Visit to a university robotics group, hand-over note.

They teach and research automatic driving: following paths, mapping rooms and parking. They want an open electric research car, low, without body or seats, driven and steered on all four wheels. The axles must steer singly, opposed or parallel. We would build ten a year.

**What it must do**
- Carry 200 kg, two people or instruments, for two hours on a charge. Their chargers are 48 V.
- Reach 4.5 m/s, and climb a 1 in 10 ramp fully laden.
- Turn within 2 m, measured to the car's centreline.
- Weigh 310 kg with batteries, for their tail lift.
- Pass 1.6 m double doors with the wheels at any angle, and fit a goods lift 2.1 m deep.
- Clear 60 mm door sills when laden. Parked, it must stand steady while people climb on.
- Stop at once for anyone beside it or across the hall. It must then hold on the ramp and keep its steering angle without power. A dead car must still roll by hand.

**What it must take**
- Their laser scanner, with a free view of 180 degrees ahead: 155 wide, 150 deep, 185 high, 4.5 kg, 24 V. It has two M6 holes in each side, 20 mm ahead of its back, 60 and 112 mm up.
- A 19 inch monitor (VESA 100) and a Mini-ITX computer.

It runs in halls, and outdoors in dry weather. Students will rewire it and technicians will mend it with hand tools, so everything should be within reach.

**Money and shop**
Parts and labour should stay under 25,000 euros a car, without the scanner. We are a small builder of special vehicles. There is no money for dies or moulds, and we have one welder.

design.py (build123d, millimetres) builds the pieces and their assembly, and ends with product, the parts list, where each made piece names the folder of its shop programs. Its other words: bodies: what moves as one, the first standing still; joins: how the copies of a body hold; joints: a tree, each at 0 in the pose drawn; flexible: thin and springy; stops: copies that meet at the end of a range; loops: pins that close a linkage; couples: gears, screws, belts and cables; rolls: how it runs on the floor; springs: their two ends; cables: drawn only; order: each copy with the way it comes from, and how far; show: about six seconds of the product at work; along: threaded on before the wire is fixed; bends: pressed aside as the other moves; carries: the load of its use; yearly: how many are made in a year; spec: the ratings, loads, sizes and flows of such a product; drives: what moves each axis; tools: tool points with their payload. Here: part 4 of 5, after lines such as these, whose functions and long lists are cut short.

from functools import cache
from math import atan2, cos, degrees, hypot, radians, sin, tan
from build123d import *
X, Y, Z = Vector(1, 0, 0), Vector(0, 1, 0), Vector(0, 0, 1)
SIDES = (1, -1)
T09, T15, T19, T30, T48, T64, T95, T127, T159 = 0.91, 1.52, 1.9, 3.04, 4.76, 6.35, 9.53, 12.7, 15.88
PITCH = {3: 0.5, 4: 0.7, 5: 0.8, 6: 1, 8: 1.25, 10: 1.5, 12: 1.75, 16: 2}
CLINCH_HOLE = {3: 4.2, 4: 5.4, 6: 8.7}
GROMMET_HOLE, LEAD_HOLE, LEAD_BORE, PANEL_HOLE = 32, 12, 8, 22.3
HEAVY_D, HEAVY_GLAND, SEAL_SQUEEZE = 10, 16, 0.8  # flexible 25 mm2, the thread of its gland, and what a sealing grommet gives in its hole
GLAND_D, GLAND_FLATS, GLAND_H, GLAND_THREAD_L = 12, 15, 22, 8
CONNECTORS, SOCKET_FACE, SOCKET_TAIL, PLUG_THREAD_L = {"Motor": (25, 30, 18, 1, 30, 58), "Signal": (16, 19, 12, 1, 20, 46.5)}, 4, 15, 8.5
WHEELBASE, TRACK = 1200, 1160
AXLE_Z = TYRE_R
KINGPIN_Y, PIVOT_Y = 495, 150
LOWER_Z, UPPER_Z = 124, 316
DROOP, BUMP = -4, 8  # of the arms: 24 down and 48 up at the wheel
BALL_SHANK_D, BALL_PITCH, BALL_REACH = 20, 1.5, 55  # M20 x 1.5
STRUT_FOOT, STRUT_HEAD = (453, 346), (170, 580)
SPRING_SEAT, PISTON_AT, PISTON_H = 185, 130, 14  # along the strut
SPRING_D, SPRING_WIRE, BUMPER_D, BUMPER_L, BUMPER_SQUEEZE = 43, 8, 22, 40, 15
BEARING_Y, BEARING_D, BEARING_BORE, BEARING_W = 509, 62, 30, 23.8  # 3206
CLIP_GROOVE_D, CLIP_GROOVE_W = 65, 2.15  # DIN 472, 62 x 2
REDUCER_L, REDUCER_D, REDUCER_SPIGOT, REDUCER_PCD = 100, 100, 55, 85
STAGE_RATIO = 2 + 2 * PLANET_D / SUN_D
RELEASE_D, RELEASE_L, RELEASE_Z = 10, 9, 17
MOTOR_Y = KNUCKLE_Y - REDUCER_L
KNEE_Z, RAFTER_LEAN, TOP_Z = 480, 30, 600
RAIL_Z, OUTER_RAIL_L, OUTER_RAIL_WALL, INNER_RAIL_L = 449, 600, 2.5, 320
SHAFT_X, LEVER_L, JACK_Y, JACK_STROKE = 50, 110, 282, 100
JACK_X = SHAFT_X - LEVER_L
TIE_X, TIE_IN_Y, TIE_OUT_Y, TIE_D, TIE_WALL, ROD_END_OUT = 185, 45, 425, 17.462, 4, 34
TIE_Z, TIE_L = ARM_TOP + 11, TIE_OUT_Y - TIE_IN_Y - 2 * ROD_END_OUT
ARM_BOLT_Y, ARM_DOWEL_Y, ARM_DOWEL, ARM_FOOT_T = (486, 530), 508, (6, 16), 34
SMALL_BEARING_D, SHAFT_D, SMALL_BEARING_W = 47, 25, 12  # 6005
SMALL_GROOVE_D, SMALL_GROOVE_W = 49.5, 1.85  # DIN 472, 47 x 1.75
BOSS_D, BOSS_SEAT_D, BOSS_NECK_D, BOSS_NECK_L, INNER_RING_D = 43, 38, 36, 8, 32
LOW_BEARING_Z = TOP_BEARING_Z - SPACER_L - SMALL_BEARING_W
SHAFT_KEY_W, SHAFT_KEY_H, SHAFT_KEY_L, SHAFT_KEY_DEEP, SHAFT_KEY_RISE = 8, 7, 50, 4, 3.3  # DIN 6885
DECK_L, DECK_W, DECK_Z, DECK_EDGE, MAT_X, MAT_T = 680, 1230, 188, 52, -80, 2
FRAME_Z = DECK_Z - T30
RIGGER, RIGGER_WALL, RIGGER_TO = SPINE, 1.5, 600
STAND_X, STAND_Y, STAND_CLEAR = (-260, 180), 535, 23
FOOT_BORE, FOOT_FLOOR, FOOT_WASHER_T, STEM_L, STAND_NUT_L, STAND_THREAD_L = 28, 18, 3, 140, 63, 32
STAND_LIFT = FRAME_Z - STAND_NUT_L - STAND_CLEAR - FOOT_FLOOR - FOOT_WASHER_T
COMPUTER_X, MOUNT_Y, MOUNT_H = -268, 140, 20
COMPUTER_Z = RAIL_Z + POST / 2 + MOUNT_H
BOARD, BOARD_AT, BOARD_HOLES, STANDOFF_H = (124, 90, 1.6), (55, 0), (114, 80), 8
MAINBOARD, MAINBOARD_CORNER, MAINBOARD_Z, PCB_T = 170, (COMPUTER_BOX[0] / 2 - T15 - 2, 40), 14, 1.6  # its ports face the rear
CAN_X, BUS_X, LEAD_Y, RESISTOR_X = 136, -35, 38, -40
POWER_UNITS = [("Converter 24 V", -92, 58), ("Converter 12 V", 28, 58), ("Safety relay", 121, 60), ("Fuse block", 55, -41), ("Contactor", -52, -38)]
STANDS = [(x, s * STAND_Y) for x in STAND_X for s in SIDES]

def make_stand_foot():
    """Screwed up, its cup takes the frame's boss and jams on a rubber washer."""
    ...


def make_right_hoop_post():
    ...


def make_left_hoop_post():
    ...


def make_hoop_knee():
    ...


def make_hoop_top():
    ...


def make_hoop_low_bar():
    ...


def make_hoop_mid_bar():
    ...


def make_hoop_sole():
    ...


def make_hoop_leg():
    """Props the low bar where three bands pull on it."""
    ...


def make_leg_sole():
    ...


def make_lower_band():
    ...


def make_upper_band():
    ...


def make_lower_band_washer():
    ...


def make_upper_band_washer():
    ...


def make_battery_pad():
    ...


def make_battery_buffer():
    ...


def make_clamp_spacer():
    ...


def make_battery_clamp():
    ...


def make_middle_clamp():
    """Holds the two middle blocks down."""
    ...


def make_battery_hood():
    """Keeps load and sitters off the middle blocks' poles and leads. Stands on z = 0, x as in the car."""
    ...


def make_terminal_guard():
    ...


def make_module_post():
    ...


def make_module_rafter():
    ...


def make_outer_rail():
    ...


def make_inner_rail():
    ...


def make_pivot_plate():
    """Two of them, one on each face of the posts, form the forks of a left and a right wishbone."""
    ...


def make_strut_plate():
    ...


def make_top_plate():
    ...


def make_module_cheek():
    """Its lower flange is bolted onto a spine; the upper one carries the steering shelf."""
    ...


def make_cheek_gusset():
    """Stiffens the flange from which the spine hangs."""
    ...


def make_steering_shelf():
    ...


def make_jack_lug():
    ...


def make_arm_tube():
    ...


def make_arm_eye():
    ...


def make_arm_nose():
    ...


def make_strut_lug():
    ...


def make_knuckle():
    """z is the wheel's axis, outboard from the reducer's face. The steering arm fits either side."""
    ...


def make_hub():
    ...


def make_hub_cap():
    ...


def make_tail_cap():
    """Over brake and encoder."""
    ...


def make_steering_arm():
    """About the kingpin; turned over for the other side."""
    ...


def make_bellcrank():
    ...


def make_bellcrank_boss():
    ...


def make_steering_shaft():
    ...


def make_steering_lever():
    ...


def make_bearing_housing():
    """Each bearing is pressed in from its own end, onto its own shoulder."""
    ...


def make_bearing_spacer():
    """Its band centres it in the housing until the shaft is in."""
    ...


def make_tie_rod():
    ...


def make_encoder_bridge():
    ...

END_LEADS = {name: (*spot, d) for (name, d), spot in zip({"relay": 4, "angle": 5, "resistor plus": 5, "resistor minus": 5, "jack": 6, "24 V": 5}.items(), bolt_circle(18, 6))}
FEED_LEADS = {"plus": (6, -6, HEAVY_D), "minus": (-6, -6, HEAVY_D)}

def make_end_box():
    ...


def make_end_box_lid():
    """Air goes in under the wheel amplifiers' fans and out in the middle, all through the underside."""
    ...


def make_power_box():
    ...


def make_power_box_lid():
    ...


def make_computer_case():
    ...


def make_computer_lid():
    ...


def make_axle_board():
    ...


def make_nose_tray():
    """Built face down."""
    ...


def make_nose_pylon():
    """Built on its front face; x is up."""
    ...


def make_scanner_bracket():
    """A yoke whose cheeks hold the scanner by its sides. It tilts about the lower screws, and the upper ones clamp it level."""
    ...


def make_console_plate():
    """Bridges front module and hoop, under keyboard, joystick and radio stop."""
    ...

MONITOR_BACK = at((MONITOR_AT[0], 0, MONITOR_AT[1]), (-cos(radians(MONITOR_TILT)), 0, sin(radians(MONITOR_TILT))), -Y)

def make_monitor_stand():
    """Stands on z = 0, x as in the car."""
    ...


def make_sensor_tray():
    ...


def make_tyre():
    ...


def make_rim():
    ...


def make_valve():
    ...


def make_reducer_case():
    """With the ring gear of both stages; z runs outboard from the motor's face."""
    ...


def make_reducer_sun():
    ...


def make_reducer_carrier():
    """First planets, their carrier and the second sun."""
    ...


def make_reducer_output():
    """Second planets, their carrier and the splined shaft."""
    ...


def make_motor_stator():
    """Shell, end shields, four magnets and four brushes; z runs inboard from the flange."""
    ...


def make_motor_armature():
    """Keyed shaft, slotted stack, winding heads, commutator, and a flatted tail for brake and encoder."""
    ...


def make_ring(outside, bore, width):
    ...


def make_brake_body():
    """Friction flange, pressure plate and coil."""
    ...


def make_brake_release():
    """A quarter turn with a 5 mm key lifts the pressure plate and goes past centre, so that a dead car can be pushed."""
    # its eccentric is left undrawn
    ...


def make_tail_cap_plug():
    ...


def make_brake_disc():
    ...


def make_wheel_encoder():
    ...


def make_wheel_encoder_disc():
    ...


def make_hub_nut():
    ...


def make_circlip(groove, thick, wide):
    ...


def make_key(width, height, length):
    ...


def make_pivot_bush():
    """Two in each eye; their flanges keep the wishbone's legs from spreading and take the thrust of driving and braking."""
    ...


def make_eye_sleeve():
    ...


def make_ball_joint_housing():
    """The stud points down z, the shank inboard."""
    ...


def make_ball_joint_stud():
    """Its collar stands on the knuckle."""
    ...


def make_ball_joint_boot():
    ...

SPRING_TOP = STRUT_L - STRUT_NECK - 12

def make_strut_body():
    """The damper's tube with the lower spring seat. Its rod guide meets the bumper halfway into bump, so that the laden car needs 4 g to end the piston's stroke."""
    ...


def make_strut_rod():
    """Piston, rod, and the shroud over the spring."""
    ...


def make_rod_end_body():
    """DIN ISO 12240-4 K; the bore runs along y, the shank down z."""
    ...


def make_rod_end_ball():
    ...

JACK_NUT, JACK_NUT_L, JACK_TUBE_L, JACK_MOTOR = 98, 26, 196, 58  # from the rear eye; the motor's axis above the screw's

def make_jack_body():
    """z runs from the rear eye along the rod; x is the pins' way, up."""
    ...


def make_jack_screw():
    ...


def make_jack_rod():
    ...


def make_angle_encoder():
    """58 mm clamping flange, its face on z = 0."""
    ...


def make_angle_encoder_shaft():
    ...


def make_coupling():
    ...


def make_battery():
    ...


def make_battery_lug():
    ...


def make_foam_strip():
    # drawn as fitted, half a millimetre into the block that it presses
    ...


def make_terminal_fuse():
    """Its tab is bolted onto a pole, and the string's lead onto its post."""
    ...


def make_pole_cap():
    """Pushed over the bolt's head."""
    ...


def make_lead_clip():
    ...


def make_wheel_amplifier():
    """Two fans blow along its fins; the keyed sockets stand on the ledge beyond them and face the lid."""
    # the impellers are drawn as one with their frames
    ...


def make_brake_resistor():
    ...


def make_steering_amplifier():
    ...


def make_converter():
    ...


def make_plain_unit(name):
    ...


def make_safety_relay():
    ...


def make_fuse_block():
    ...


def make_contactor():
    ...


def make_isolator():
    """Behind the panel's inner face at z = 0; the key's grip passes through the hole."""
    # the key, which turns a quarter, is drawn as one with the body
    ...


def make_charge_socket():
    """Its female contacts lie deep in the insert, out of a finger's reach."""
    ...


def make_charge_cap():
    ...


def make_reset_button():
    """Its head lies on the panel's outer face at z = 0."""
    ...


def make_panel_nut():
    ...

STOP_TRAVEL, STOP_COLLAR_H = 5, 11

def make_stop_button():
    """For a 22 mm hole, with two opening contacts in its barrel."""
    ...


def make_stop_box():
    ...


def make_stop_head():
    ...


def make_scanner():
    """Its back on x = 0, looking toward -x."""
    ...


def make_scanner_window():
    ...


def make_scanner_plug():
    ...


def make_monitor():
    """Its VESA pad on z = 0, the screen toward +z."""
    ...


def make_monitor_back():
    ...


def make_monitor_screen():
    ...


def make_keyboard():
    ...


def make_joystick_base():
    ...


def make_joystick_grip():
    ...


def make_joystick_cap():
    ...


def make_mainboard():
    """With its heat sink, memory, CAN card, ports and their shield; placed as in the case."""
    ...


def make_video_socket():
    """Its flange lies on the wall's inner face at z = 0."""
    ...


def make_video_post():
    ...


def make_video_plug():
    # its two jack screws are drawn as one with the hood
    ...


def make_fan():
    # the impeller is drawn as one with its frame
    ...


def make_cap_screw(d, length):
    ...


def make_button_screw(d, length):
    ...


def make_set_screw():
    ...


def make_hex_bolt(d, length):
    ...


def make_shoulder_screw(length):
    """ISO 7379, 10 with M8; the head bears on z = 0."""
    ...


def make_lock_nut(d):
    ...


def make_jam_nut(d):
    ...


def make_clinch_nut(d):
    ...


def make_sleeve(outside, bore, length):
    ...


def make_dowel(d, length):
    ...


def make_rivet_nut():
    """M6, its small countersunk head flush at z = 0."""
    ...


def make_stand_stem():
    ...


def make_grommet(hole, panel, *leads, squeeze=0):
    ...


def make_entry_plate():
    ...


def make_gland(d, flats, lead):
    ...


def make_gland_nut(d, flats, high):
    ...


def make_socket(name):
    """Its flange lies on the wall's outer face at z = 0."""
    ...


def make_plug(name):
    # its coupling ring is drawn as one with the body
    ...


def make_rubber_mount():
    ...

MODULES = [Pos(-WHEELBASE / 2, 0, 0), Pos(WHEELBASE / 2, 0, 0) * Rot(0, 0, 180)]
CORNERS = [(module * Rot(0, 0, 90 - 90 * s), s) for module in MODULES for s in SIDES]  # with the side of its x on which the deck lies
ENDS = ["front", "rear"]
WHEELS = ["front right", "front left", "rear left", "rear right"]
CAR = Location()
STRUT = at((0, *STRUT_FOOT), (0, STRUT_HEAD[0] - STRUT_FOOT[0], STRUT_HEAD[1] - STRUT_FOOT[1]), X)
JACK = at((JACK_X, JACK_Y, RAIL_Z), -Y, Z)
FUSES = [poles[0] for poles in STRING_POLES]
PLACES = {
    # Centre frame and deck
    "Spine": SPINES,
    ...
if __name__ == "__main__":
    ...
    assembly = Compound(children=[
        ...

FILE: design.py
        *[place * make_stand_foot() for place in PLACES["Stand foot"]],  # Stand foot
        *[place * make_stand_stem() for place in PLACES["Stand stem"]],  # Stand stem
        *[place * make_sleeve(FOOT_BORE - 3, 16, FOOT_WASHER_T) for place in PLACES["Stand washer"]],  # Stand washer
        *[place * make_module_post() for place in PLACES["Module post"]],  # Module post
        *[place * make_module_rafter() for place in PLACES["Module rafter"]],  # Module rafter
        *[place * make_pivot_plate() for place in PLACES["Pivot plate"]],  # Pivot plate
        *[place * make_module_cheek() for place in PLACES["Module cheek"]],  # Module cheek
        *[place * make_cheek_gusset() for place in PLACES["Cheek gusset"]],  # Cheek gusset
        *[place * make_steering_shelf() for place in PLACES["Steering shelf"]],  # Steering shelf
        *[place * make_outer_rail() for place in PLACES["Outer rail"]],  # Outer rail
        *[place * make_inner_rail() for place in PLACES["Inner rail"]],  # Inner rail
        *[place * make_jack_lug() for place in PLACES["Jack lug"]],  # Jack lug
        *[place * make_top_plate() for place in PLACES["Top plate"]],  # Top plate
        *[place * make_clinch_nut(6) for place in PLACES["Top plate nut"]],  # Top plate nut
        *[place * make_strut_plate() for place in PLACES["Strut plate"]],  # Strut plate
        *[place * make_rivet_nut() for place in PLACES["Outer rail rivet nut"]],  # Outer rail rivet nut
        *[place * make_rivet_nut() for place in PLACES["Inner rail rivet nut"]],  # Inner rail rivet nut
        *[place * make_cap_screw(10, 20) for place in PLACES["Module bolt"]],  # Module bolt
        *[place * make_arm_nose() for place in PLACES["Arm nose"]],  # Arm nose
        *[place * make_arm_tube() for place in PLACES["Arm tube"]],  # Arm tube
        *[place * make_arm_eye() for place in PLACES["Arm eye"]],  # Arm eye
        *[place * make_strut_lug() for place in PLACES["Strut lug"]],  # Strut lug
        *[place * make_pivot_bush() for place in PLACES["Pivot bush"]],  # Pivot bush
        *[place * make_eye_sleeve() for place in PLACES["Pivot sleeve"]],  # Pivot sleeve
        *[place * make_cap_screw(10, 55) for place in PLACES["Pivot bolt"]],  # Pivot bolt
        *[place * make_lock_nut(10) for place in PLACES["Pivot nut"]],  # Pivot nut
        *[place * make_ball_joint_housing() for place in PLACES["Ball joint housing"]],  # Ball joint housing
        *[place * make_ball_joint_stud() for place in PLACES["Ball joint stud"]],  # Ball joint stud
        *[place * make_ball_joint_boot() for place in PLACES["Ball joint boot"]],  # Ball joint boot
        *[place * make_jam_nut(BALL_SHANK_D) for place in PLACES["Ball joint jam nut"]],  # Ball joint jam nut
        *[place * make_strut_body() for place in PLACES["Strut body"]],  # Strut body
        *[place * make_strut_rod() for place in PLACES["Strut rod"]],  # Strut rod
        *[place * make_sleeve(SPRING_D, SPRING_D - 2 * SPRING_WIRE, SPRING_TOP - SPRING_SEAT) for place in PLACES["Strut spring"]],  # Strut spring
        *[place * make_sleeve(BUMPER_D, 12, BUMPER_L) for place in PLACES["Strut bumper"]],  # Strut bumper
        *[place * make_eye_sleeve() for place in PLACES["Strut sleeve"]],  # Strut sleeve
        *[place * make_cap_screw(10, 55) for place in PLACES["Strut bolt"]],  # Strut bolt
        *[place * make_lock_nut(10) for place in PLACES["Strut nut"]],  # Strut nut
        *[place * make_knuckle() for place in PLACES["Knuckle"]],  # Knuckle
        *[place * make_cap_screw(8, 45) for place in PLACES["Pinch screw"]],  # Pinch screw
        *[place * make_lock_nut(8) for place in PLACES["Pinch nut"]],  # Pinch nut
        *[place * make_ring(BEARING_D, 40.04, BEARING_W) for place in PLACES["Wheel bearing outer ring"]],  # Wheel bearing outer ring
        *[place * make_ring(40, BEARING_BORE, BEARING_W) for place in PLACES["Wheel bearing inner ring"]],  # Wheel bearing inner ring
        *[place * make_circlip(CLIP_GROOVE_D, 2, 5.5) for place in PLACES["Wheel bearing circlip"]],  # Wheel bearing circlip
        *[place * make_hub() for place in PLACES["Hub"]],  # Hub
        *[place * make_hub_nut() for place in PLACES["Hub nut"]],  # Hub nut
        *[place * make_hub_cap() for place in PLACES["Hub cap"]],  # Hub cap
        *[place * make_reducer_case() for place in PLACES["Reducer case"]],  # Reducer case
        *[place * make_reducer_sun() for place in PLACES["Reducer sun"]],  # Reducer sun
        *[place * make_reducer_carrier() for place in PLACES["Reducer carrier"]],  # Reducer carrier
        *[place * make_reducer_output() for place in PLACES["Reducer output"]],  # Reducer output
        *[place * make_cap_screw(8, 80) for place in PLACES["Reducer screw"]],  # Reducer screw
        *[place * make_motor_stator() for place in PLACES["Motor stator"]],  # Motor stator
        *[place * make_motor_armature() for place in PLACES["Motor armature"]],  # Motor armature
        *[place * make_ring(40, 17, 12) for place in PLACES["Motor bearing"]],  # Motor bearing
        *[place * make_cap_screw(6, 20) for place in PLACES["Motor screw"]],  # Motor screw
        *[place * make_brake_body() for place in PLACES["Brake body"]],  # Brake body
        *[place * make_brake_disc() for place in PLACES["Brake disc"]],  # Brake disc
        *[place * make_brake_release() for place in PLACES["Brake release"]],  # Brake release
        *[place * make_cap_screw(4, 45) for place in PLACES["Brake screw"]],  # Brake screw
        *[place * make_wheel_encoder() for place in PLACES["Wheel encoder"]],  # Wheel encoder
        *[place * make_wheel_encoder_disc() for place in PLACES["Wheel encoder disc"]],  # Wheel encoder disc
        *[place * make_cap_screw(3, 8) for place in PLACES["Wheel encoder screw"]],  # Wheel encoder screw
        *[place * make_tail_cap() for place in PLACES["Tail cap"]],  # Tail cap
        *[place * make_button_screw(4, 10) for place in PLACES["Tail cap screw"]],  # Tail cap screw
        *[place * make_grommet(LEAD_HOLE, 3, (0, 0, LEAD_BORE)) for place in PLACES["Tail cap grommet"]],  # Tail cap grommet
        *[place * make_tail_cap_plug() for place in PLACES["Tail cap plug"]],  # Tail cap plug
        *[place * make_rim() for place in PLACES["Rim"]],  # Rim
        *[place * make_tyre() for place in PLACES["Tyre"]],  # Tyre
        *[place * make_valve() for place in PLACES["Tyre valve"]],  # Tyre valve
        *[place * make_hex_bolt(10, 16) for place in PLACES["Wheel bolt"]],  # Wheel bolt
        *[place * make_bearing_housing() for place in PLACES["Bearing housing"]],  # Bearing housing
        *[place * make_cap_screw(6, 16) for place in PLACES["Housing screw"]],  # Housing screw
        *[place * make_ring(SMALL_BEARING_D, INNER_RING_D + 0.04, SMALL_BEARING_W) for place in PLACES["Steering bearing outer ring"]],  # Steering bearing outer ring
        *[place * make_ring(INNER_RING_D, SHAFT_D, SMALL_BEARING_W) for place in PLACES["Steering bearing inner ring"]],  # Steering bearing inner ring
        *[place * make_bearing_spacer() for place in PLACES["Bearing spacer"]],  # Bearing spacer
        *[place * make_circlip(SMALL_GROOVE_D, 1.75, 4.4) for place in PLACES["Steering circlip"]],  # Steering circlip
        *[place * make_steering_shaft() for place in PLACES["Steering shaft"]],  # Steering shaft
        *[place * make_steering_lever() for place in PLACES["Steering lever"]],  # Steering lever
        *[place * make_key(SHAFT_KEY_W, SHAFT_KEY_H, SHAFT_KEY_L) for place in PLACES["Bellcrank key"]],  # Bellcrank key
        *[place * make_bellcrank() for place in PLACES["Bellcrank"]],  # Bellcrank
        *[place * make_bellcrank_boss() for place in PLACES["Bellcrank boss"]],  # Bellcrank boss
        *[place * make_sleeve(34, 8.4, 4) for place in PLACES["Bellcrank washer"]],  # Bellcrank washer
        *[place * make_cap_screw(8, 20) for place in PLACES["Bellcrank screw"]],  # Bellcrank screw
        *[place * make_jack_body() for place in PLACES["Jack body"]],  # Jack body
        *[place * make_jack_screw() for place in PLACES["Jack screw"]],  # Jack screw
        *[place * make_jack_rod() for place in PLACES["Jack rod"]],  # Jack rod
        *[place * make_eye_sleeve() for place in PLACES["Jack sleeve"]],  # Jack sleeve
        *[place * make_cap_screw(10, 55) for place in PLACES["Jack anchor bolt"]],  # Jack anchor bolt
        *[place * make_shoulder_screw(30) for place in PLACES["Jack rod pin"]],  # Jack rod pin
        *[place * make_lock_nut(10) for place in PLACES["Jack anchor nut"]],  # Jack anchor nut
        *[place * make_lock_nut(8) for place in PLACES["Jack rod nut"]],  # Jack rod nut
        *[place * make_encoder_bridge() for place in PLACES["Encoder bridge"]],  # Encoder bridge
        *[place * make_cap_screw(6, 8) for place in PLACES["Bridge screw"]],  # Bridge screw
        *[place * make_angle_encoder() for place in PLACES["Steering encoder"]],  # Steering encoder
        *[place * make_angle_encoder_shaft() for place in PLACES["Steering encoder shaft"]],  # Steering encoder shaft
        *[place * make_cap_screw(3, 8) for place in PLACES["Steering encoder screw"]],  # Steering encoder screw
        *[place * make_coupling() for place in PLACES["Encoder coupling"]],  # Encoder coupling
        *[place * make_set_screw() for place in PLACES["Coupling screw"]],  # Coupling screw
        *[place * make_steering_arm() for place in PLACES["Steering arm"]],  # Steering arm
        *[place * make_dowel(*ARM_DOWEL) for place in PLACES["Steering arm dowel"]],  # Steering arm dowel
        *[place * make_cap_screw(8, 50) for place in PLACES["Steering arm screw"]],  # Steering arm screw
        *[place * make_tie_rod() for place in PLACES["Tie rod"]],  # Tie rod
        *[place * make_rod_end_body() for place in PLACES["Inner rod end"]],  # Inner rod end
        *[place * make_rod_end_ball() for place in PLACES["Inner rod end ball"]],  # Inner rod end ball
        *[place * make_rod_end_body() for place in PLACES["Outer rod end"]],  # Outer rod end
        *[place * make_rod_end_ball() for place in PLACES["Outer rod end ball"]],  # Outer rod end ball
        *[place * make_jam_nut(12) for place in PLACES["Inner jam nut"]],  # Inner jam nut
        *[place * make_jam_nut(12) for place in PLACES["Outer jam nut"]],  # Outer jam nut
        *[place * make_sleeve(16, 12.2, 3) for place in PLACES["Rod end spacer"]],  # Rod end spacer
        *[place * make_cap_screw(12, 35) for place in PLACES["Rod end screw"]],  # Rod end screw
        *[place * make_end_box() for place in PLACES["End box"]],  # End box
        *[place * make_end_box_lid() for place in PLACES["End box lid"]],  # End box lid
        *[place * make_button_screw(6, 12) for place in PLACES["End box screw"]],  # End box screw
        *[place * make_clinch_nut(4) for place in PLACES["End box nut"]],  # End box nut
        *[place * make_button_screw(4, 6) for place in PLACES["End lid screw"]],  # End lid screw
        *[place * make_grommet(GROMMET_HOLE, T15, *END_LEADS.values(), squeeze=SEAL_SQUEEZE) for place in PLACES["End box grommet"]],  # End box grommet
        *[place * make_grommet(GROMMET_HOLE, T15, *FEED_LEADS.values(), squeeze=SEAL_SQUEEZE) for place in PLACES["Feed grommet"]],  # Feed grommet
        *[place * make_gland(GLAND_D, GLAND_FLATS, 6) for place in PLACES["Small gland"]],  # Small gland
        *[place * make_gland_nut(GLAND_D, 17, 5) for place in PLACES["Small gland nut"]],  # Small gland nut
        *[place * make_socket("Motor") for place in PLACES["Motor socket"]],  # Motor socket
        *[place * make_gland_nut(*CONNECTORS["Motor"][:2], 3) for place in PLACES["Motor socket nut"]],  # Motor socket nut
        *[place * make_plug("Motor") for place in PLACES["Motor plug"]],  # Motor plug
        *[place * make_socket("Signal") for place in PLACES["Signal socket"]],  # Signal socket
        *[place * make_gland_nut(*CONNECTORS["Signal"][:2], 3) for place in PLACES["Signal socket nut"]],  # Signal socket nut
        *[place * make_plug("Signal") for place in PLACES["Signal plug"]],  # Signal plug
        *[place * make_wheel_amplifier() for place in PLACES["Wheel amplifier"]],  # Wheel amplifier
        *[place * make_steering_amplifier() for place in PLACES["Steering amplifier"]],  # Steering amplifier
        *[place * make_plain_unit("Bus block") for place in PLACES["Bus block"]],  # Bus block
        *[place * make_plain_unit("Shunt regulator") for place in PLACES["Shunt regulator"]],  # Shunt regulator
        *[place * make_button_screw(4, 8) for place in PLACES["Amplifier screw"]],  # Amplifier screw
        *[place * make_brake_resistor() for place in PLACES["Brake resistor"]],  # Brake resistor
        *[place * make_button_screw(4, 10) for place in PLACES["Resistor screw"]],  # Resistor screw
        *[place * make_axle_board() for place in PLACES["Axle board"]],  # Axle board
        *[place * make_sleeve(CLINCH_HOLE[3], 3, STANDOFF_H) for place in PLACES["Board standoff"]],  # Board standoff
        *[place * make_cap_screw(3, 8) for place in PLACES["Board screw"]],  # Board screw
        *[place * make_hoop_sole() for place in PLACES["Hoop sole"]],  # Hoop sole
        *[place * make_right_hoop_post() for place in PLACES["Right hoop post"]],  # Right hoop post
        *[place * make_left_hoop_post() for place in PLACES["Left hoop post"]],  # Left hoop post
        *[place * make_hoop_knee() for place in PLACES["Hoop knee"]],  # Hoop knee
        *[place * make_hoop_top() for place in PLACES["Hoop top"]],  # Hoop top
        *[place * make_hoop_mid_bar() for place in PLACES["Hoop mid bar"]],  # Hoop mid bar
        *[place * make_hoop_low_bar() for place in PLACES["Hoop low bar"]],  # Hoop low bar
        *[place * make_hoop_leg() for place in PLACES["Hoop leg"]],  # Hoop leg
        *[place * make_leg_sole() for place in PLACES["Leg sole"]],  # Leg sole
        *[place * make_rivet_nut() for place in PLACES["Post rivet nut"]],  # Post rivet nut
        *[place * make_rivet_nut() for place in PLACES["Top rivet nut"]],  # Top rivet nut
        *[place * make_rivet_nut() for place in PLACES["Mid rivet nut"]],  # Mid rivet nut
        *[place * make_rivet_nut() for place in PLACES["Low rivet nut"]],  # Low rivet nut
        *[place * make_button_screw(6, 20) for place in PLACES["Hoop screw"]],  # Hoop screw
        *[place * make_battery() for place in PLACES["Battery"]],  # Battery
        *[place * make_lower_band() for place in PLACES["Lower band"]],  # Lower band
        *[place * make_upper_band() for place in PLACES["Upper band"]],  # Upper band
        *[place * make_lower_band_washer() for place in PLACES["Lower band washer"]],  # Lower band washer
        *[place * make_upper_band_washer() for place in PLACES["Upper band washer"]],  # Upper band washer
        *[place * make_cap_screw(6, 16) for place in PLACES["Band screw"]],  # Band screw
        *[place * make_foam_strip() for place in PLACES["Foam strip"]],  # Foam strip
        *[place * make_battery_pad() for place in PLACES["Battery pad"]],  # Battery pad
        *[place * make_battery_buffer() for place in PLACES["Battery buffer"]],  # Battery buffer
        *[place * make_clamp_spacer() for place in PLACES["Clamp spacer"]],  # Clamp spacer
        *[place * make_battery_clamp() for place in PLACES["Battery clamp"]],  # Battery clamp
        *[place * make_button_screw(6, 25) for place in PLACES["Clamp screw"]],  # Clamp screw
        *[place * make_middle_clamp() for place in PLACES["Middle clamp"]],  # Middle clamp
        *[place * make_button_screw(6, 16) for place in PLACES["Middle clamp screw"]],  # Middle clamp screw
        *[place * make_battery_hood() for place in PLACES["Battery hood"]],  # Battery hood
        *[place * make_button_screw(6, 12) for place in PLACES["Hood screw"]],  # Hood screw
        *[place * make_terminal_fuse() for place in PLACES["Terminal fuse"]],  # Terminal fuse
        *[place * make_battery_lug() for place in PLACES["Battery lug"]],  # Battery lug
        *[place * make_hex_bolt(6, 12) for place in PLACES["Pole bolt"]],  # Pole bolt
        *[place * make_pole_cap() for place in PLACES["Pole cap"]],  # Pole cap
        *[place * make_lead_clip() for place in PLACES["Lead clip"]],  # Lead clip
        *[place * make_button_screw(6, 12) for place in PLACES["Lead clip screw"]],  # Lead clip screw
        *[place * make_terminal_guard() for place in PLACES["Terminal guard"]],  # Terminal guard
        *[place * make_button_screw(4, 20) for place in PLACES["Guard screw"]],  # Guard screw
        *[place * make_power_box() for place in PLACES["Power box"]],  # Power box
        *[place * make_power_box_lid() for place in PLACES["Power box lid"]],  # Power box lid
        *[place * make_button_screw(6, 12) for place in PLACES["Power box screw"]],  # Power box screw
        *[place * make_clinch_nut(4) for place in PLACES["Power box nut"]],  # Power box nut
        *[place * make_button_screw(4, 6) for place in PLACES["Power lid screw"]],  # Power lid screw
        *[place * make_entry_plate() for place in PLACES["Power box grommet"]],  # Power box grommet
        *[place * make_converter() for place in PLACES["Converter 24 V"]],  # Converter 24 V
        *[place * make_converter() for place in PLACES["Converter 12 V"]],  # Converter 12 V
        *[place * make_safety_relay() for place in PLACES["Safety relay"]],  # Safety relay
        *[place * make_fuse_block() for place in PLACES["Fuse block"]],  # Fuse block
        *[place * make_contactor() for place in PLACES["Contactor"]],  # Contactor
        *[place * make_button_screw(4, 8) for place in PLACES["Power unit screw"]],  # Power unit screw
        *[place * make_isolator() for place in PLACES["Isolator"]],  # Isolator
        *[place * make_charge_socket() for place in PLACES["Charge socket"]],  # Charge socket
        *[place * make_charge_cap() for place in PLACES["Charge cap"]],  # Charge cap
        *[place * make_reset_button() for place in PLACES["Reset button"]],  # Reset button
        *[place * make_panel_nut() for place in PLACES["Panel nut"]],  # Panel nut
        *[place * make_stop_button() for place in PLACES["Stop button"]],  # Stop button
        *[place * make_stop_head() for place in PLACES["Stop button head"]],  # Stop button head
        *[place * make_stop_box() for place in PLACES["Stop box"]],  # Stop box
        *[place * make_stop_head() for place in PLACES["Stop box head"]],  # Stop box head
        *[place * make_button_screw(4, 8) for place in PLACES["Stop box screw"]],  # Stop box screw
        *[place * make_rubber_mount() for place in PLACES["Rubber mount"]],  # Rubber mount
        *[place * make_computer_case() for place in PLACES["Computer case"]],  # Computer case
        *[place * make_computer_lid() for place in PLACES["Computer lid"]],  # Computer lid
        *[place * make_button_screw(6, 8) for place in PLACES["Mount screw"]],  # Mount screw
        *[place * make_clinch_nut(4) for place in PLACES["Computer nut"]],  # Computer nut
        *[place * make_button_screw(4, 6) for place in PLACES["Computer lid screw"]],  # Computer lid screw
        *[place * make_grommet(LEAD_HOLE, T15, (0, 0, LEAD_BORE)) for place in PLACES["Computer grommet"]],  # Computer grommet
        *[place * make_sleeve(CLINCH_HOLE[3], 3, MAINBOARD_Z) for place in PLACES["Mainboard standoff"]],  # Mainboard standoff
        *[place * make_mainboard() for place in PLACES["Mainboard"]],  # Mainboard
        *[place * make_cap_screw(3, 8) for place in PLACES["Mainboard screw"]],  # Mainboard screw
        *[place * make_plain_unit("Disk") for place in PLACES["Disk"]],  # Disk
        *[place * make_plain_unit("Computer supply") for place in PLACES["Computer supply"]],  # Computer supply
        *[place * make_button_screw(4, 8) for place in PLACES["Computer unit screw"]],  # Computer unit screw
        *[place * make_fan() for place in PLACES["Fan"]],  # Fan
        *[place * make_button_screw(4, 12) for place in PLACES["Fan screw"]],  # Fan screw
        *[place * make_video_socket() for place in PLACES["Video socket"]],  # Video socket
        *[place * make_video_post() for place in PLACES["Video post"]],  # Video post
        *[place * make_video_plug() for place in PLACES["Video plug"]],  # Video plug
        *[place * make_console_plate() for place in PLACES["Console plate"]],  # Console plate
        *[place * make_button_screw(6, 16) for place in PLACES["Console screw"]],  # Console screw
        *[place * make_keyboard() for place in PLACES["Keyboard"]],  # Keyboard
        *[place * make_button_screw(4, 12) for place in PLACES["Keyboard screw"]],  # Keyboard screw
        *[place * make_plain_unit("Radio stop") for place in PLACES["Radio stop"]],  # Radio stop
        *[place * make_joystick_base() for place in PLACES["Joystick base"]],  # Joystick base
        *[place * make_joystick_grip() for place in PLACES["Joystick grip"]],  # Joystick grip
        *[place * make_joystick_cap() for place in PLACES["Joystick cap"]],  # Joystick cap
        *[place * make_button_screw(4, 8) for place in PLACES["Console unit screw"]],  # Console unit screw
        *[place * make_monitor_stand() for place in PLACES["Monitor stand"]],  # Monitor stand
        *[place * make_button_screw(6, 16) for place in PLACES["Rear top screw"]],  # Rear top screw
        *[place * make_monitor() for place in PLACES["Monitor"]],  # Monitor
        *[place * make_monitor_back() for place in PLACES["Monitor back"]],  # Monitor back
        *[place * make_monitor_screen() for place in PLACES["Monitor screen"]],  # Monitor screen
        *[place * make_button_screw(4, 12) for place in PLACES["Monitor screw"]],  # Monitor screw
        *[place * make_sensor_tray() for place in PLACES["Sensor tray"]],  # Sensor tray
        *[place * make_clinch_nut(4) for place in PLACES["Sensor tray nut"]],  # Sensor tray nut
        *[place * make_plain_unit("Radio modem") for place in PLACES["Radio modem"]],  # Radio modem
        *[place * make_plain_unit("Inertial unit") for place in PLACES["Inertial unit"]],  # Inertial unit
        *[place * make_button_screw(4, 8) for place in PLACES["Sensor screw"]],  # Sensor screw
        *[place * make_nose_tray() for place in PLACES["Nose tray"]],  # Nose tray
        *[place * make_button_screw(6, 16) for place in PLACES["Nose screw"]],  # Nose screw
        *[place * make_nose_pylon() for place in PLACES["Nose pylon"]],  # Nose pylon
        *[place * make_clinch_nut(6) for place in PLACES["Pylon nut"]],  # Pylon nut
        *[place * make_button_screw(6, 16) for place in PLACES["Pylon screw"]],  # Pylon screw
        *[place * make_button_screw(6, 12) for place in PLACES["Bracket screw"]],  # Bracket screw
        *[place * make_scanner_bracket() for place in PLACES["Scanner bracket"]],  # Scanner bracket
        *[place * make_scanner() for place in PLACES["Scanner"]],  # Scanner
        *[place * make_scanner_window() for place in PLACES["Scanner window"]],  # Scanner window
        *[place * make_scanner_plug() for place in PLACES["Scanner plug"]],  # Scanner plug
        *[place * make_sleeve(12, 6.4, 1.6) for place in PLACES["Scanner washer"]],  # Scanner washer
        *[place * make_cap_screw(6, 14) for place in PLACES["Scanner screw"]],  # Scanner screw
    ])


# Materials, and the names under which units are sold

FRAME_STEEL, WELDED_ZINC, TEMPERED = ("mild steel S235", "#9a9da0 paint"), ("structural steel S355", "zinc steel"), ("alloy steel 42CrMo4", "zinc steel")
BRIGHT_SHEET, BRIGHT_BAR, POLISHED = ("aluminium 5052-H32", "aluminium"), ("aluminium 6061-T6", "aluminium"), ("stainless steel 304", "stainless steel")
BLACK_SHEET, CREAM_SHEET = ("aluminium 5052-H32", "black paint"), ("aluminium 5052-H32", "#e9e9dc paint")
MOTOR = "permanent-magnet DC motor 48 V 1200 W, 3000 rpm, 3.8 N m"
REDUCER = "two-stage planetary reducer 100, 13:1, 120 N m, sealed, splined shaft ISO 14 6 x 18 x 22"
BRAKE = "spring-applied holding brake 6 N m, 24 V 20 W, with a latching hand release"
WHEEL_ENCODER = "incremental encoder, 500 lines, 5 V"
WHEEL_BEARING = "double-row angular-contact ball bearing 3206-2RS, 30 x 62 x 23.8"
STEERING_BEARING = "sealed deep-groove ball bearing 6005-2RS, 25 x 47 x 12"
BALL_JOINT = "booted load-bearing suspension ball joint, 15 kN, rolled shank M20 x 1.5 of class 10.9, grooved stud 15"
DAMPER = "shrouded coil-over damper with bumper, compression spring 100 N/mm, wire 8, free length 148, and flat-wire helper spring, 14 free and 6 closed"
RIGHT_ROD_END, LEFT_ROD_END = (f"rod end M12, male, {hand}-hand, bore 12, 19 kN" for hand in ("right", "left"))
STEERING_JACK = "ball screw linear actuator 48 V 200 W, 5:1 gear, screw 16 x 5, 2000 N, stroke 100, with limit switches and a no-back brake that holds 3000 N unpowered"
ANGLE_ENCODER = "absolute encoder 58, 13 bits, SSI, 5 V"
PANEL_STOP, BOXED_STOP = "emergency stop button 22 mm, 40 mm head, 2 NC", "emergency stop station 72 x 72, 40 mm head, 2 NC"
FORCE_STICK = "force-sensing joystick, 5 V"
DISPLAY = "19 inch LCD monitor, 12 V 35 W, VESA 100"
LASER_SCANNER = "laser scanner 180 degrees, 24 V 20 W"


def made(name, look, *screwed):
    return {"folder": name.lower().replace(" ", "_"), "material": look[0], "finish": look[1]} | ({"threads": list(screwed)} if screwed else {})


def bought(name, material, finish, grams, *screwed):
    return {"bought": name, "material": material, "finish": finish, "grams": grams} | ({"threads": list(screwed)} if screwed else {})


def rubber(name, grams):
    return bought(name, "rubber", "black rubber", grams) | {"flexible": True}


def thread(d, start, end, male=False, pitch=None):
    return {"male": male, "d": d, "pitch": pitch or PITCH[d], "from": start, "to": end}


def threads(d, spots, z0, z1):
    return [thread(d, (x, y, z0), (x, y, z1)) for x, y in spots]


def connector(name, sold_as, *grams):
    """Socket, its nut and the plug."""
    panel, _, coupling, pitch, *_ = CONNECTORS[name]
    return {f"{name} socket": bought(f"keyed bulkhead socket, {sold_as}", "brass and PA6", "chrome", grams[0], thread(panel, (0, 0, 0), (0, 0, -SOCKET_TAIL), True, 1.5),
                                     thread(coupling, (0, 0, SOCKET_FACE), (0, 0, SOCKET_FACE - PLUG_THREAD_L - 1), pitch=pitch)),
            f"{name} socket nut": bought(f"panel locknut M{panel} x 1.5", "brass", "chrome", grams[1], thread(panel, (0, 0, 0), (0, 0, 3), pitch=1.5)),
            f"{name} plug": bought(f"keyed cable plug with cord grip, {sold_as}", "brass and PA6", "black plastic", grams[2], thread(coupling, (0, 0, 0), (0, 0, -PLUG_THREAD_L), True, pitch))}


RIVET_NUT = bought("blind rivet nut M6, small countersunk head, steel", "steel", "zinc steel", 3, thread(6, (0, 0, -4), (0, 0, -11)))
EYE_SLEEVE = bought("eye sleeve 10 x 16 x 31.25, hardened", "hardened steel", "zinc steel", 30)
PANEL_THREAD = thread(22, (0, 0, 0), (0, 0, 14), True, 1.5)


# Bodies and joints

def share(parts, k, *names):
    """The k-th of so many equal shares of the copies of these pieces."""
    return [f"{name}-{i + 1}" for name in names for i in range(len(PLACES[name])) if i * parts // len(PLACES[name]) == k]


def every(*names):
    return share(1, 0, *names)


def point(place, *spot):
    return tuple((place * Pos(*spot)).position)


def heading(place, way):
    return tuple(round(v, 6) for v in (place * Pos(way)).position - place.position)


def joint(name, kind, parent, child, place, spot, axis, **more):
    return {"name": name, "type": kind, "on": parent, "moves": child, "at": point(place, *spot), "axis": heading(place, axis), **more}


WISHBONE = ("Arm nose", "Arm tube", "Arm eye", "Pivot bush", "Ball joint housing", "Ball joint jam nut")
ON_KNUCKLE = ("Knuckle", "Ball joint stud", "Ball joint boot", "Wheel bearing outer ring", "Wheel bearing circlip", "Reducer case", "Reducer screw", "Motor stator", "Motor bearing", "Motor screw", "Brake body",
              "Brake screw", "Wheel encoder", "Wheel encoder screw", "Tail cap", "Tail cap screw", "Tail cap grommet", "Tail cap plug", "Steering arm", "Steering arm dowel", "Steering arm screw", "Outer rod end ball",
              "Pinch screw", "Pinch nut")
ON_WHEEL = ("Hub", "Hub nut", "Hub cap", "Wheel bearing inner ring", "Reducer output", "Rim", "Tyre", "Tyre valve", "Wheel bolt")
ON_BELLCRANK = ("Steering shaft", "Steering lever", "Steering bearing inner ring", "Bearing spacer", "Bellcrank", "Bellcrank boss", "Bellcrank key", "Bellcrank washer", "Bellcrank screw", "Encoder coupling",
                "Coupling screw", "Steering encoder shaft", "Inner rod end ball")
bodies, joints, loops, couples, stops, bends, springs, drives = {"chassis": every("Deck")}, [], [], [], [], [], [], []

for m, (end, module) in enumerate(zip(ENDS, MODULES)):
    jack_body, jack_rod, jack_screw = share(2, m, "Jack body", "Jack rod", "Jack screw")
    bodies |= {f"{end} bellcrank": share(2, m, *ON_BELLCRANK) + share(2, m, "Rod end spacer", "Rod end screw")[::2], f"{end} jack": [jack_body],
               f"{end} jack rod": share(2, m, "Jack rod", "Jack rod pin", "Jack rod nut"), f"{end} jack screw": [jack_screw]}
    joints += [joint(f"{end} bellcrank", "hinge", "chassis", f"{end} bellcrank", module, (SHAFT_X, 0, LOW_BEARING_Z), Z),
               joint(f"{end} jack swing", "hinge", "chassis", f"{end} jack", module * JACK, (0, 0, 0), X),
               joint(f"{end} steering", "slide", f"{end} jack", f"{end} jack rod", module * JACK, (0, 0, JACK_NUT), Z, range=[-JACK_STROKE / 2, JACK_STROKE / 2]),
               joint(f"{end} jack screw", "hinge", f"{end} jack", f"{end} jack screw", module * JACK, (0, 0, 34), Z)]
    loops.append({"between": [f"{end} jack rod", f"{end} bellcrank"], "at": point(module, JACK_X, 0, RAIL_Z), "axis": (0, 0, 1)})
    couples.append({"follows": f"{end} jack screw", "drive": f"{end} steering", "ratio": -360 / 5, "between": [jack_screw, jack_rod], "unit": True})
    stops += [{"joint": f"{end} steering", "at": s * JACK_STROKE / 2, "between": [jack_rod, jack_body]} for s in SIDES]
    drives.append({"joint": f"{end} steering", "by": [jack_body, jack_rod], "rated": 2000, "peak": 3000, "speed": 50, "brake": True})

for k, (wheel, (corner, s)) in enumerate(zip(WHEELS, CORNERS)):
    lower, upper, knuckle, tie = (f"{wheel} {link}" for link in ("lower arm", "upper arm", "knuckle", "tie rod"))
    bodies |= {lower: share(8, 2 * k, *WISHBONE), upper: share(8, 2 * k + 1, *WISHBONE) + share(4, k, "Strut lug") + share(8, 2 * k, "Strut sleeve", "Strut bolt", "Strut nut"),
               knuckle: share(4, k, *ON_KNUCKLE) + share(8, 2 * k + 1, "Rod end spacer", "Rod end screw"), f"{wheel} wheel": share(4, k, *ON_WHEEL),
               f"{wheel} rotor": share(4, k, "Motor armature", "Reducer sun", "Brake disc", "Wheel encoder disc"), f"{wheel} carrier": share(4, k, "Reducer carrier"),
               tie: share(4, k, "Tie rod", "Inner rod end", "Outer rod end", "Inner jam nut", "Outer jam nut"),
               f"{wheel} strut rod": share(4, k, "Strut rod", "Strut spring", "Strut bumper"), f"{wheel} strut body": share(4, k, "Strut body"), f"{wheel} brake release": share(4, k, "Brake release")}
    joints += [joint(f"{wheel} suspension", "hinge", "chassis", lower, corner, (0, PIVOT_Y, LOWER_Z), X, range=[DROOP, BUMP], holds_by="load"),  # it rests where the strut's spring bears the car's weight
               joint(upper, "hinge", "chassis", upper, corner, (0, PIVOT_Y, UPPER_Z), X),
               joint(f"{wheel} kingpin", "ball", lower, knuckle, corner, (0, KINGPIN_Y, LOWER_Z), Z),
               joint(tie, "ball", f"{ENDS[k // 2]} bellcrank", tie, corner, (s * TIE_X, TIE_IN_Y, TIE_Z), Z),
               joint(f"{wheel} strut swing", "hinge", "chassis", f"{wheel} strut rod", corner, (0, *STRUT_HEAD), X),
               joint(f"{wheel} strut", "slide", f"{wheel} strut rod", f"{wheel} strut body", corner * STRUT, (0, 0, PISTON_AT), Z),
               joint(f"{wheel} wheel", "hinge", knuckle, f"{wheel} wheel", corner, (0, TRACK / 2, AXLE_Z), Y),
               joint(f"{wheel} rotor", "hinge", knuckle, f"{wheel} rotor", corner, (0, MOTOR_Y, AXLE_Z), Y),
               joint(f"{wheel} carrier", "hinge", knuckle, f"{wheel} carrier", corner, (0, MOTOR_Y + REDUCER_L / 2, AXLE_Z), Y),
               joint(f"{wheel} brake release", "hinge", knuckle, f"{wheel} brake release", PLACES["Brake release"][k], (0, 0, -RELEASE_L / 2), Z, range=[0, 90], holds_by=share(4, k, "Brake body", "Brake release"))]
    loops += [{"between": [upper, knuckle], "type": "ball", "at": point(corner, 0, KINGPIN_Y, UPPER_Z), "axis": (0, 0, 1)},
              {"between": [tie, knuckle], "type": "ball", "at": point(corner, s * TIE_X, TIE_OUT_Y, TIE_Z), "axis": (0, 0, 1)},
              {"between": [f"{wheel} strut body", upper], "at": point(corner, 0, *STRUT_FOOT), "axis": (1, 0, 0)}]
    couples += [{"follows": f"{wheel} carrier", "drive": f"{wheel} wheel", "ratio": STAGE_RATIO, "between": share(4, k, "Reducer carrier", "Reducer output"), "unit": True},
                {"follows": f"{wheel} rotor", "drive": f"{wheel} carrier", "ratio": STAGE_RATIO, "between": share(4, k, "Reducer sun", "Reducer carrier"), "unit": True}]
    stops += [{"joint": f"{wheel} suspension", "at": angle, "between": share(4, k, "Strut body", "Strut rod")} for angle in (DROOP, BUMP)]
    bends.append(share(4, k, "Strut bumper", "Strut body"))
    springs.append({"copy": f"Strut spring-{k + 1}", "from": [f"{wheel} strut body", point(corner * STRUT, 0, 0, SPRING_SEAT)], "to": [f"{wheel} strut rod", point(corner * STRUT, 0, 0, SPRING_TOP)]})
    drives.append({"joint": f"{wheel} wheel", "by": share(4, k, "Motor stator", "Motor armature"), "rated": 45, "peak": 90, "speed": 1380, "brake": True})

for k, (x, y) in enumerate(STANDS):  # screwed down until the floor stops them, they steady the parked car
    bodies[f"stand {k + 1}"] = share(4, k, "Stand foot", "Stand stem", "Stand washer")  # the stem is bonded into the foot's thread, which no join lists
    joints.append(joint(f"stand {k + 1}", "screw", "chassis", f"stand {k + 1}", CAR, (x, y, FRAME_Z), Z, pitch=PITCH[16], range=[-360 * STAND_CLEAR / PITCH[16], 360 * STAND_LIFT / PITCH[16]]))
    stops.append({"joint": f"stand {k + 1}", "at": 360 * STAND_LIFT / PITCH[16], "between": share(4, k, "Stand washer", "Stand boss")})

for name in ("Stop button", "Stop box"):
    bodies[name.lower()] = every(f"{name} head")
    joints.append(joint(name.lower(), "slide", "chassis", name.lower(), PLACES[f"{name} head"][0], (0, 0, 0), -Z, range=[0, STOP_TRAVEL], holds_by=every(name, f"{name} head")))


# Joins

def joined(kind, copies, hosts):
    """Each copy to its host, shared out evenly."""
    copies, hosts = (every(v) if isinstance(v, str) else v for v in (copies, hosts))
    return [[copy, hosts[i * len(hosts) // len(copies)], kind] for i, copy in enumerate(copies)]


def crossed(kind, copies, hosts):
    return [[copy, host, kind] for copy in copies for host in hosts]


HOOP_POSTS = every("Right hoop post", "Left hoop post")
LINED = ({holder: share(7, k, "Foam strip") for k, holder in enumerate(every("Lower band", "Upper band", "Middle clamp"))}
         | {clamp: [strip] for clamp, strip in zip(every("Battery clamp"), share(7, 6, "Foam strip"))})
# Screws without a lock nut in the drives, the steering and the frames go in with thread locker, which no join lists
joins = [
    # steel is MAG welded, the aluminium hoop TIG welded
    *crossed("weld", every("Spine tie", "Cable trough"), every("Spine")), *joined("weld", every("Stand outrigger", "Hoop outrigger"), every("Spine") * 3), *joined("weld", "Frame boss", "Spine"),
    *joined("weld", "Outrigger cap", "Stand outrigger"), *joined("weld", "Stand arm", "Outrigger cap"), *joined("weld", "Stand boss", "Stand arm"),
    *joined("weld", "Module rafter", "Module post"), *joined("weld", "Module rafter", "Top plate"), *joined("weld", "Strut plate", "Top plate"),
    *[j for k in range(4) for j in crossed("weld", share(4, k, "Pivot plate") + share(2, k // 2, ("Inner rail", "Outer rail")[k % 2]), share(4, k, "Module post"))],
    *[j for k in range(4) for j in crossed("weld", share(4, k, "Module cheek"), share(2, k // 2, "Module post")[k % 2::2])],
    *joined("weld", "Module cheek", "Steering shelf"), *joined("weld", "Cheek gusset", [cheek for m in range(2) for cheek in share(2, m, "Module cheek") * 2]), *joined("weld", "Jack lug", "Outer rail"),
    *joined("weld", "Arm tube", "Arm nose"), *joined("weld", "Arm tube", "Arm eye"), *joined("weld", "Strut lug", every("Arm nose")[1::2]),
    *joined("weld", "Bellcrank", every("Bellcrank boss")[::2]), *joined("weld", "Steering lever", every("Bellcrank boss")[1::2]),
    *joined("weld", "Hoop sole", HOOP_POSTS), *joined("weld", "Hoop knee", HOOP_POSTS), *joined("weld", "Hoop knee", "Hoop top"), *crossed("weld", every("Hoop mid bar", "Hoop low bar"), HOOP_POSTS),
    *joined("weld", "Hoop leg", "Hoop low bar"), *joined("weld", "Hoop leg", "Leg sole"),
    *joined("crimp", "Spine rivet nut", "Spine"), *joined("crimp", every("Outrigger rivet nut")[:8], every("Stand outrigger", "Stand arm")),
    *joined("crimp", every("Outrigger rivet nut")[8:], "Hoop outrigger"), *joined("crimp", "Outer rail rivet nut", "Outer rail"),
    *joined("crimp", "Inner rail rivet nut", "Inner rail"), *joined("crimp", "Post rivet nut", HOOP_POSTS), *joined("crimp", "Top rivet nut", "Hoop top"), *joined("crimp", "Mid rivet nut", "Hoop mid bar"),
    *joined("crimp", "Low rivet nut", "Hoop low bar"),
    *joined("press", "Pivot bush", "Arm eye"), *joined("clamp", "Ball joint stud", "Knuckle"),
    *joined("press", "Module dowel", "Spine"), *joined("press", "Steering arm dowel", "Knuckle"), *joined("press", "Tail cap plug", "Tail cap"), *joined("press", "Top plate nut", "Top plate"),
    *joined("press", "Wheel bearing outer ring", "Knuckle"), *joined("press", "Wheel bearing inner ring", "Hub"), *joined("press", "Hub cap", "Hub"),
    *joined("press", "Steering bearing outer ring", "Bearing housing"), *joined("snap", "Tyre valve", "Rim"),
    *joined("press", "Tyre", "Rim"),  # levered over the flange, and seated by its air
    *[j for name in ("End box nut", "Board standoff", "End box grommet", "Feed grommet") for j in joined("press", name, "End box")],
    *joined("press", "Power box nut", "Power box"), *joined("press", "Computer nut", "Computer case"),
    *joined("press", "Mainboard standoff", "Computer case"), *joined("press", "Sensor tray nut", "Sensor tray"), *joined("press", "Pylon nut", "Nose pylon"), *joined("press", "Deck nut", "Deck"),
    *joined("glue", "Deck mat", "Deck"), *joined("glue", "Battery buffer", "Hoop mid bar"), *joined("glue", "Battery pad", every("Battery")[6:]),
    *[j for holder, strips in LINED.items() for j in crossed("glue", strips, [holder])], *joined("press", "Pole cap", "Pole bolt"),
]


# Order of assembly

def put(copies, way=None, travel=60):
    return {"put": copies} | ({"from": tuple(way), "travel": travel} if way is not None else {})


def led(copies, place, *moves):
    return {"put": copies, "path": [heading(place, move) for move in moves]}


def fit(copies, travel=40, way=Z):
    """Each copy comes along its own axis; like ones share a step."""
    steps = {}
    for copy in copies:
        name, _, number = copy.rpartition("-")
        steps.setdefault((name, heading(PLACES[name][int(number) - 1], way)), []).append(copy)
    return [put(alike, own, travel) for (_, own), alike in steps.items()]


def group(name, *steps):
    return {"group": name, "steps": list(steps)}


def lined(name, *moves):
    """Bands or clamps get their foam strips, and are then led onto the blocks."""
    return [step for holder, place in zip(every(name), PLACES[name]) for step in (group(f"lined {holder}", put([holder]), *fit(LINED[holder], 20)), led([f"@lined {holder}"], place, *moves))]


def module_steps(m):
    end, module, own = ENDS[m], MODULES[m], lambda *names: share(2, m, *names)
    inward, outward = heading(module, X), heading(module, -X)
    ladders = [group(f"{end} {rail.lower()}", put(own(rail)), put(share(4, 2 * m + k, "Module post"), way), *fit(share(4, 2 * m + k, "Pivot plate")), *fit(own("Jack lug")[:k]), *fit(own("Jack lug")[1:2 * k], way=-Z))
               for k, (rail, way) in enumerate((("Inner rail", outward), ("Outer rail", inward)))]
    low_rings, top_rings = (share(4, 2 * m + k, "Steering bearing outer ring", "Steering bearing inner ring") for k in range(2))
    return [
        *ladders,
        group(f"{end} tower", put(own("Top plate")), *fit(own("Top plate nut")), put(own("Strut plate"), -Z)),
        group(f"{end} bearing housing", put(own("Bearing housing")), put(top_rings, Z), put(own("Steering circlip"), Z), put(own("Bearing spacer"), -Z, 150), put(low_rings, -Z)),
        group(f"{end} steering shaft", put(own("Steering shaft")), put(own("Bellcrank key")[1:], inward)),
        group(f"{end} lever", put(own("Bellcrank boss")[1:]), put(own("Steering lever"), Z)),
        group(f"{end} bellcrank", put(own("Bellcrank boss")[:1]), put(own("Bellcrank"), -Z)),
        group(f"{end} module", put(own("Steering shelf")), put(own("Module cheek"), -Z), put(own("Cheek gusset")[:2], inward), put(own("Cheek gusset")[2:], outward),
              put([f"@{end} inner rail"], inward, 100), put([f"@{end} outer rail"], outward, 200),
              put(own("Module rafter"), Z, 150), put([f"@{end} tower"], Z, 100), *fit(own("Outer rail rivet nut", "Inner rail rivet nut")),
              led(own("Brake resistor"), module, Z * -3, X * -300), *fit(own("Resistor screw"), 320),
              led([f"@{end} bearing housing"], module, Z * 123, X * -50, Y * -300), *fit(own("Housing screw"), 240),
              led([f"@{end} lever"], module, Z * 15, Y * -300), put([f"@{end} steering shaft"], Z, 400), put(own("Bellcrank key")[:1], inward, 150),
              led([f"@{end} bellcrank"], module, Z * -68, X * 200), *fit(own("Bellcrank washer", "Bellcrank screw"))),
        led([f"@{end} module"], module, Z * 5, X * -500), *fit(own("Module bolt"), 450),
        group(f"{end} encoder", put(own("Encoder bridge")), put(own("Steering encoder", "Steering encoder shaft"), Z), *fit(own("Steering encoder screw")), put(own("Encoder coupling"), -Z, 120),
              *fit(own("Coupling screw"))),
        led([f"@{end} encoder"], module, Z * 15, X * 43, Z * 250), *fit(own("Bridge screw"), 240),
        group(f"{end} jack", put(own("Jack body", "Jack screw", "Jack rod")), put(own("Jack sleeve"), -Z)),
        led([f"@{end} jack"], module, X * 46, Y * 350), *fit(own("Jack anchor bolt", "Jack rod pin"), 60), *fit(own("Jack anchor nut", "Jack rod nut"), 20),
        group(f"{end} box", put(own("End box")), *fit(own("End box nut"), 15),
              *fit(own("Board standoff", "End box grommet", "Feed grommet", "Small gland", "Small gland nut", "Motor socket", "Motor socket nut", "Signal socket", "Signal socket nut"), 80)),
        put([f"@{end} box"], outward), *fit(own("End box screw", "Wheel amplifier", "Steering amplifier", "Bus block", "Shunt regulator", "Amplifier screw", "Axle board", "Board screw", "End box lid", "End lid screw"), 80),
    ]


def corner_steps(k):
    wheel, (corner, s), own = WHEELS[k], CORNERS[k], lambda *names: share(4, k, *names)
    out, back, along = heading(corner, Y), heading(corner, -Y), heading(corner, X)
    arms = []
    for level, name in enumerate(("lower", "upper")):
        arm = lambda *names: share(8, 2 * k + level, *names)
        arms += [group(f"{wheel} {name} ball joint", put(arm("Ball joint housing", "Ball joint stud", "Ball joint boot")), put(arm("Ball joint jam nut"), back)),
                 group(f"{wheel} {name} arm", put(arm("Arm nose")), put(arm("Arm tube"), back), put(arm("Arm eye"), back), *[put(own("Strut lug"), Z)][:level],
                       *fit(arm("Pivot bush", "Pivot sleeve")), put([f"@{wheel} {name} ball joint"], out))]
    return [
        *arms,
        group(f"{wheel} tail cap", put(own("Tail cap")), *fit(own("Tail cap grommet"), way=-Z)),
        group(f"{wheel} drive", put(own("Knuckle")), put(own("Wheel bearing outer ring", "Wheel bearing inner ring"), out), put(own("Wheel bearing circlip"), out), put(own("Hub"), out), put(own("Hub nut"), back),
              put(own("Reducer case", "Reducer sun", "Reducer carrier", "Reducer output"), back, 100), *fit(own("Reducer screw"), 160),
              put(own("Motor stator", "Motor armature", "Motor bearing"), back), *fit(own("Motor screw"), 200),
              put(own("Brake body", "Brake disc", "Brake release"), back), *fit(own("Brake screw"), 60), put(own("Wheel encoder", "Wheel encoder disc"), back), *fit(own("Wheel encoder screw")),
              put([f"@{wheel} tail cap"], back, 80), *fit(own("Tail cap screw", "Tail cap plug", "Hub cap", "Steering arm dowel")), put(own("Steering arm"), heading(corner, X * s)), *fit(own("Steering arm screw"))),
        put([f"@{wheel} lower arm"], out, 500), *fit(share(8, 2 * k, "Pivot bolt"), 60), *fit(share(8, 2 * k, "Pivot nut"), 25),
        put([f"@{wheel} drive"], Z, 60), *fit(share(8, 2 * k, "Pinch screw", "Pinch nut"), 60),
        led([f"@{wheel} upper arm"], corner, Z * 25, Y * 500), *fit(share(8, 2 * k + 1, "Pivot bolt"), 60), *fit(share(8, 2 * k + 1, "Pivot nut"), 25),
        *fit(share(8, 2 * k + 1, "Pinch screw", "Pinch nut"), 60),
        group(f"{wheel} strut", put(own("Strut body", "Strut rod", "Strut spring", "Strut bumper")), put(own("Strut sleeve"), along)),
        put([f"@{wheel} strut"], heading(corner * STRUT, Y), 300), *fit(own("Strut bolt"), 60), *fit(own("Strut nut"), 25),
        group(f"{wheel} tie rod", put(own("Tie rod")), put(own("Inner jam nut"), back), put(own("Outer jam nut"), out), put(own("Inner rod end", "Inner rod end ball"), back),
              put(own("Outer rod end", "Outer rod end ball"), out)),
        *fit(own("Rod end spacer")), put([f"@{wheel} tie rod"], Z, 60), *fit(own("Rod end screw")),
        *[led([plug], corner, X * 20 * s, Z * -48, X * -300 * s) for plug in own("Motor plug", "Signal plug")],
        group(f"{wheel} wheel", put(own("Rim")), *fit(own("Tyre valve")), put(own("Tyre"), out, 150)),
        put([f"@{wheel} wheel"], out, 150), *fit(own("Wheel bolt"), 80),
    ]


order = [
    put(every("Spine")), put(every("Spine tie"), Z), put(every("Cable trough"), -Z), put(every("Stand outrigger", "Hoop outrigger"), Z), put(every("Outrigger cap"), Z), put(every("Stand arm"), Z),
    *fit(every("Frame boss", "Stand boss", "Spine rivet nut", "Outrigger rivet nut", "Module dowel"), 100),
    group("deck", put(every("Deck")), *fit(every("Deck nut", "Deck gland", "Deck gland nut"), 60)), put(["@deck"], Z, 80), *fit(every("Deck screw", "Deck mat")),
    *[step for k in range(4) for step in (group(f"stand {k + 1}", put(share(4, k, "Stand foot")), *fit(share(4, k, "Stand stem", "Stand washer"), 120)), put([f"@stand {k + 1}"], -Z))],
    *module_steps(0), *module_steps(1), *[step for k in range(4) for step in corner_steps(k)],
    group("hoop", put(HOOP_POSTS), put(every("Hoop sole"), -Z), put(every("Hoop low bar", "Hoop mid bar"), X), put(every("Hoop knee"), X), put(every("Hoop top"), X),
          put(every("Hoop leg"), -Z), put(every("Leg sole"), -Z), *fit(every("Post rivet nut", "Top rivet nut", "Mid rivet nut", "Low rivet nut"))),
    put(["@hoop"], Z, 450), *fit(every("Hoop screw", "Battery buffer", "Lead clip", "Lead clip screw")), *[led([battery], CAR, Z * 500) for battery in every("Battery")[:6]],
    *lined("Lower band", X * -20, Z * 200), *fit(every("Lower band washer") + every("Band screw")[:6]), *lined("Middle clamp", Z * 60, X * -60),
    *fit(every("Battery pad")), put(every("Battery")[6:], Z, 250), *lined("Upper band", X * -170), *fit(every("Upper band washer") + every("Band screw")[6:]),
    *fit(every("Clamp spacer")), *lined("Battery clamp", Z * 40),
    *fit(every("Clamp screw")), *[led([fuse], place, Z * 6, X * -30, Z * 250) for fuse, place in zip(every("Terminal fuse"), FUSES)],
    *fit(every("Pole bolt")[:2] + every("Pole cap")[:2]), *fit(every("Battery lug") + every("Pole bolt")[2:] + every("Pole cap")[2:] + every("Terminal guard", "Guard screw")),
    led(every("Battery hood"), CAR, Z * 40, X * 40, Z * 300), *fit(every("Middle clamp screw", "Hood screw")),
    group("power box", put(every("Power box")), *fit(every("Power box nut"), 15), *fit(every("Power box grommet")), *fit(every("Isolator", "Charge socket"), 45, -Z),
          *fit(every("Reset button") + every("Panel nut")[:3] + every("Charge cap"))),
    put(["@power box"], -X), *fit(every("Power box screw", *[name for name, _, _ in POWER_UNITS], "Power unit screw", "Power box lid"), 90), *fit(every("Power lid screw")),
    *fit(every("Rubber mount")[:2], 200), led(every("Rubber mount")[2:], CAR, Z * 20, X * 200),
    group("computer", put(every("Computer case")), *fit(every("Computer nut"), 15), *fit(every("Mainboard standoff", "Computer grommet", "Fan", "Fan screw", "Disk", "Computer supply", "Computer unit screw"), 90),
          led(every("Mainboard"), CAR, X * -5, Z * 90), *fit(every("Mainboard screw"), 90), *fit(every("Video socket"), way=-Z), *fit(every("Video post"))),
    led(["@computer"], CAR, X * 422, Z * 150), *fit(every("Mount screw")[:2], 160), led(every("Mount screw")[2:], CAR, Z * 40, X * -40, Z * 150),
    led(every("Computer lid"), CAR, X * 422, Z * 150), *fit(every("Computer lid screw"), 20),
    put(every("Video plug"), -X, 20),
    put(every("Stop button", "Stop button head"), Z), *fit(every("Panel nut")[3:], 45), put(every("Stop box", "Stop box head"), Z), *fit(every("Stop box screw")),
    group("console", put(every("Console plate")), *fit(every("Keyboard", "Keyboard screw", "Radio stop")), put(every("Joystick base", "Joystick grip", "Joystick cap"), Z), *fit(every("Console unit screw"), 12)),
    put(["@console"], Z, 120), *fit(every("Console screw")),
    group("sensor tray", put(every("Sensor tray")), *fit(every("Sensor tray nut", "Radio modem", "Inertial unit", "Sensor screw"))),
    put(["@sensor tray"], Z), put(every("Monitor stand"), Z), *fit(every("Rear top screw"), 20),
    put(every("Monitor", "Monitor back", "Monitor screen"), heading(MONITOR_BACK, Z)), *fit(every("Monitor screw")),
    group("nose", put(every("Nose pylon")), *fit(every("Pylon nut")), put(every("Nose tray"), -Z), put(every("Scanner bracket"), Z), *fit(every("Pylon screw", "Bracket screw")),
          put(every("Scanner", "Scanner window", "Scanner plug"), -X, 100), *fit(every("Scanner washer", "Scanner screw"))),
    put(["@nose"], -X, 150), *fit(every("Nose screw")),
]


# Cables
# The ties that hold them to the frames and the trough, and most of their plugs, are left undrawn

BLACK, RED, PALE = "black rubber", "#a02018 plastic", "#dcd8c8 plastic"
PAIR = ((4, RED), (-4, BLACK))


def run(*turns, place=CAR, body="chassis", widest=70):
    """Points and headings along a way whose corners are rounded as widely as its legs allow."""
    spots = [Vector(p) for p in turns]
    legs = [b - a for a, b in zip(spots, spots[1:])]
    bends = [0, *[tan(radians(a.get_angle(b)) / 2) for a, b in zip(legs, legs[1:])], 0]
    room = [widest, *[leg.length / max(a + b, 1e-6) for leg, a, b in zip(legs, bends, bends[1:])], widest]
    cuts = [bend * min(a, b, widest) for bend, a, b in zip(bends, room, room[1:])]
    through = []
    for spot, leg, before, after in zip(spots, legs, cuts, cuts[1:]):
        for along in (before, leg.length - after)[: 1 + (leg.length - after - before > 1)]:
            through.append([body, point(place, *(spot + leg.normalized() * along)), heading(place, leg.normalized())])
    return through


def cable(d, *runs, finish=BLACK):
    return {"d": d, "finish": finish, "through": [p for part in runs for p in part]}


def within(place, *spots):
    return [point(place, *spot) for spot in spots]


LOW_LEAD_Z, HIGH_LEAD_Z, SOCKET_Z = RAIL_Z - LEAD_Y, RAIL_Z + LEAD_Y, TOP_Z + 10
BOARD_TOP, PLUG_Y = STANDOFF_H + BOARD[2], 37
RISER_X, LIGHT_RISER_X, HEAVY_Z, LIGHT_Z, UNDER_Z = DECK_L / 2 + 12, DECK_L / 2 + 33, FRAME_Z - RIGGER - 5.5, FRAME_Z - RIGGER - 15, COMPUTER_Z - MOUNT_H / 2
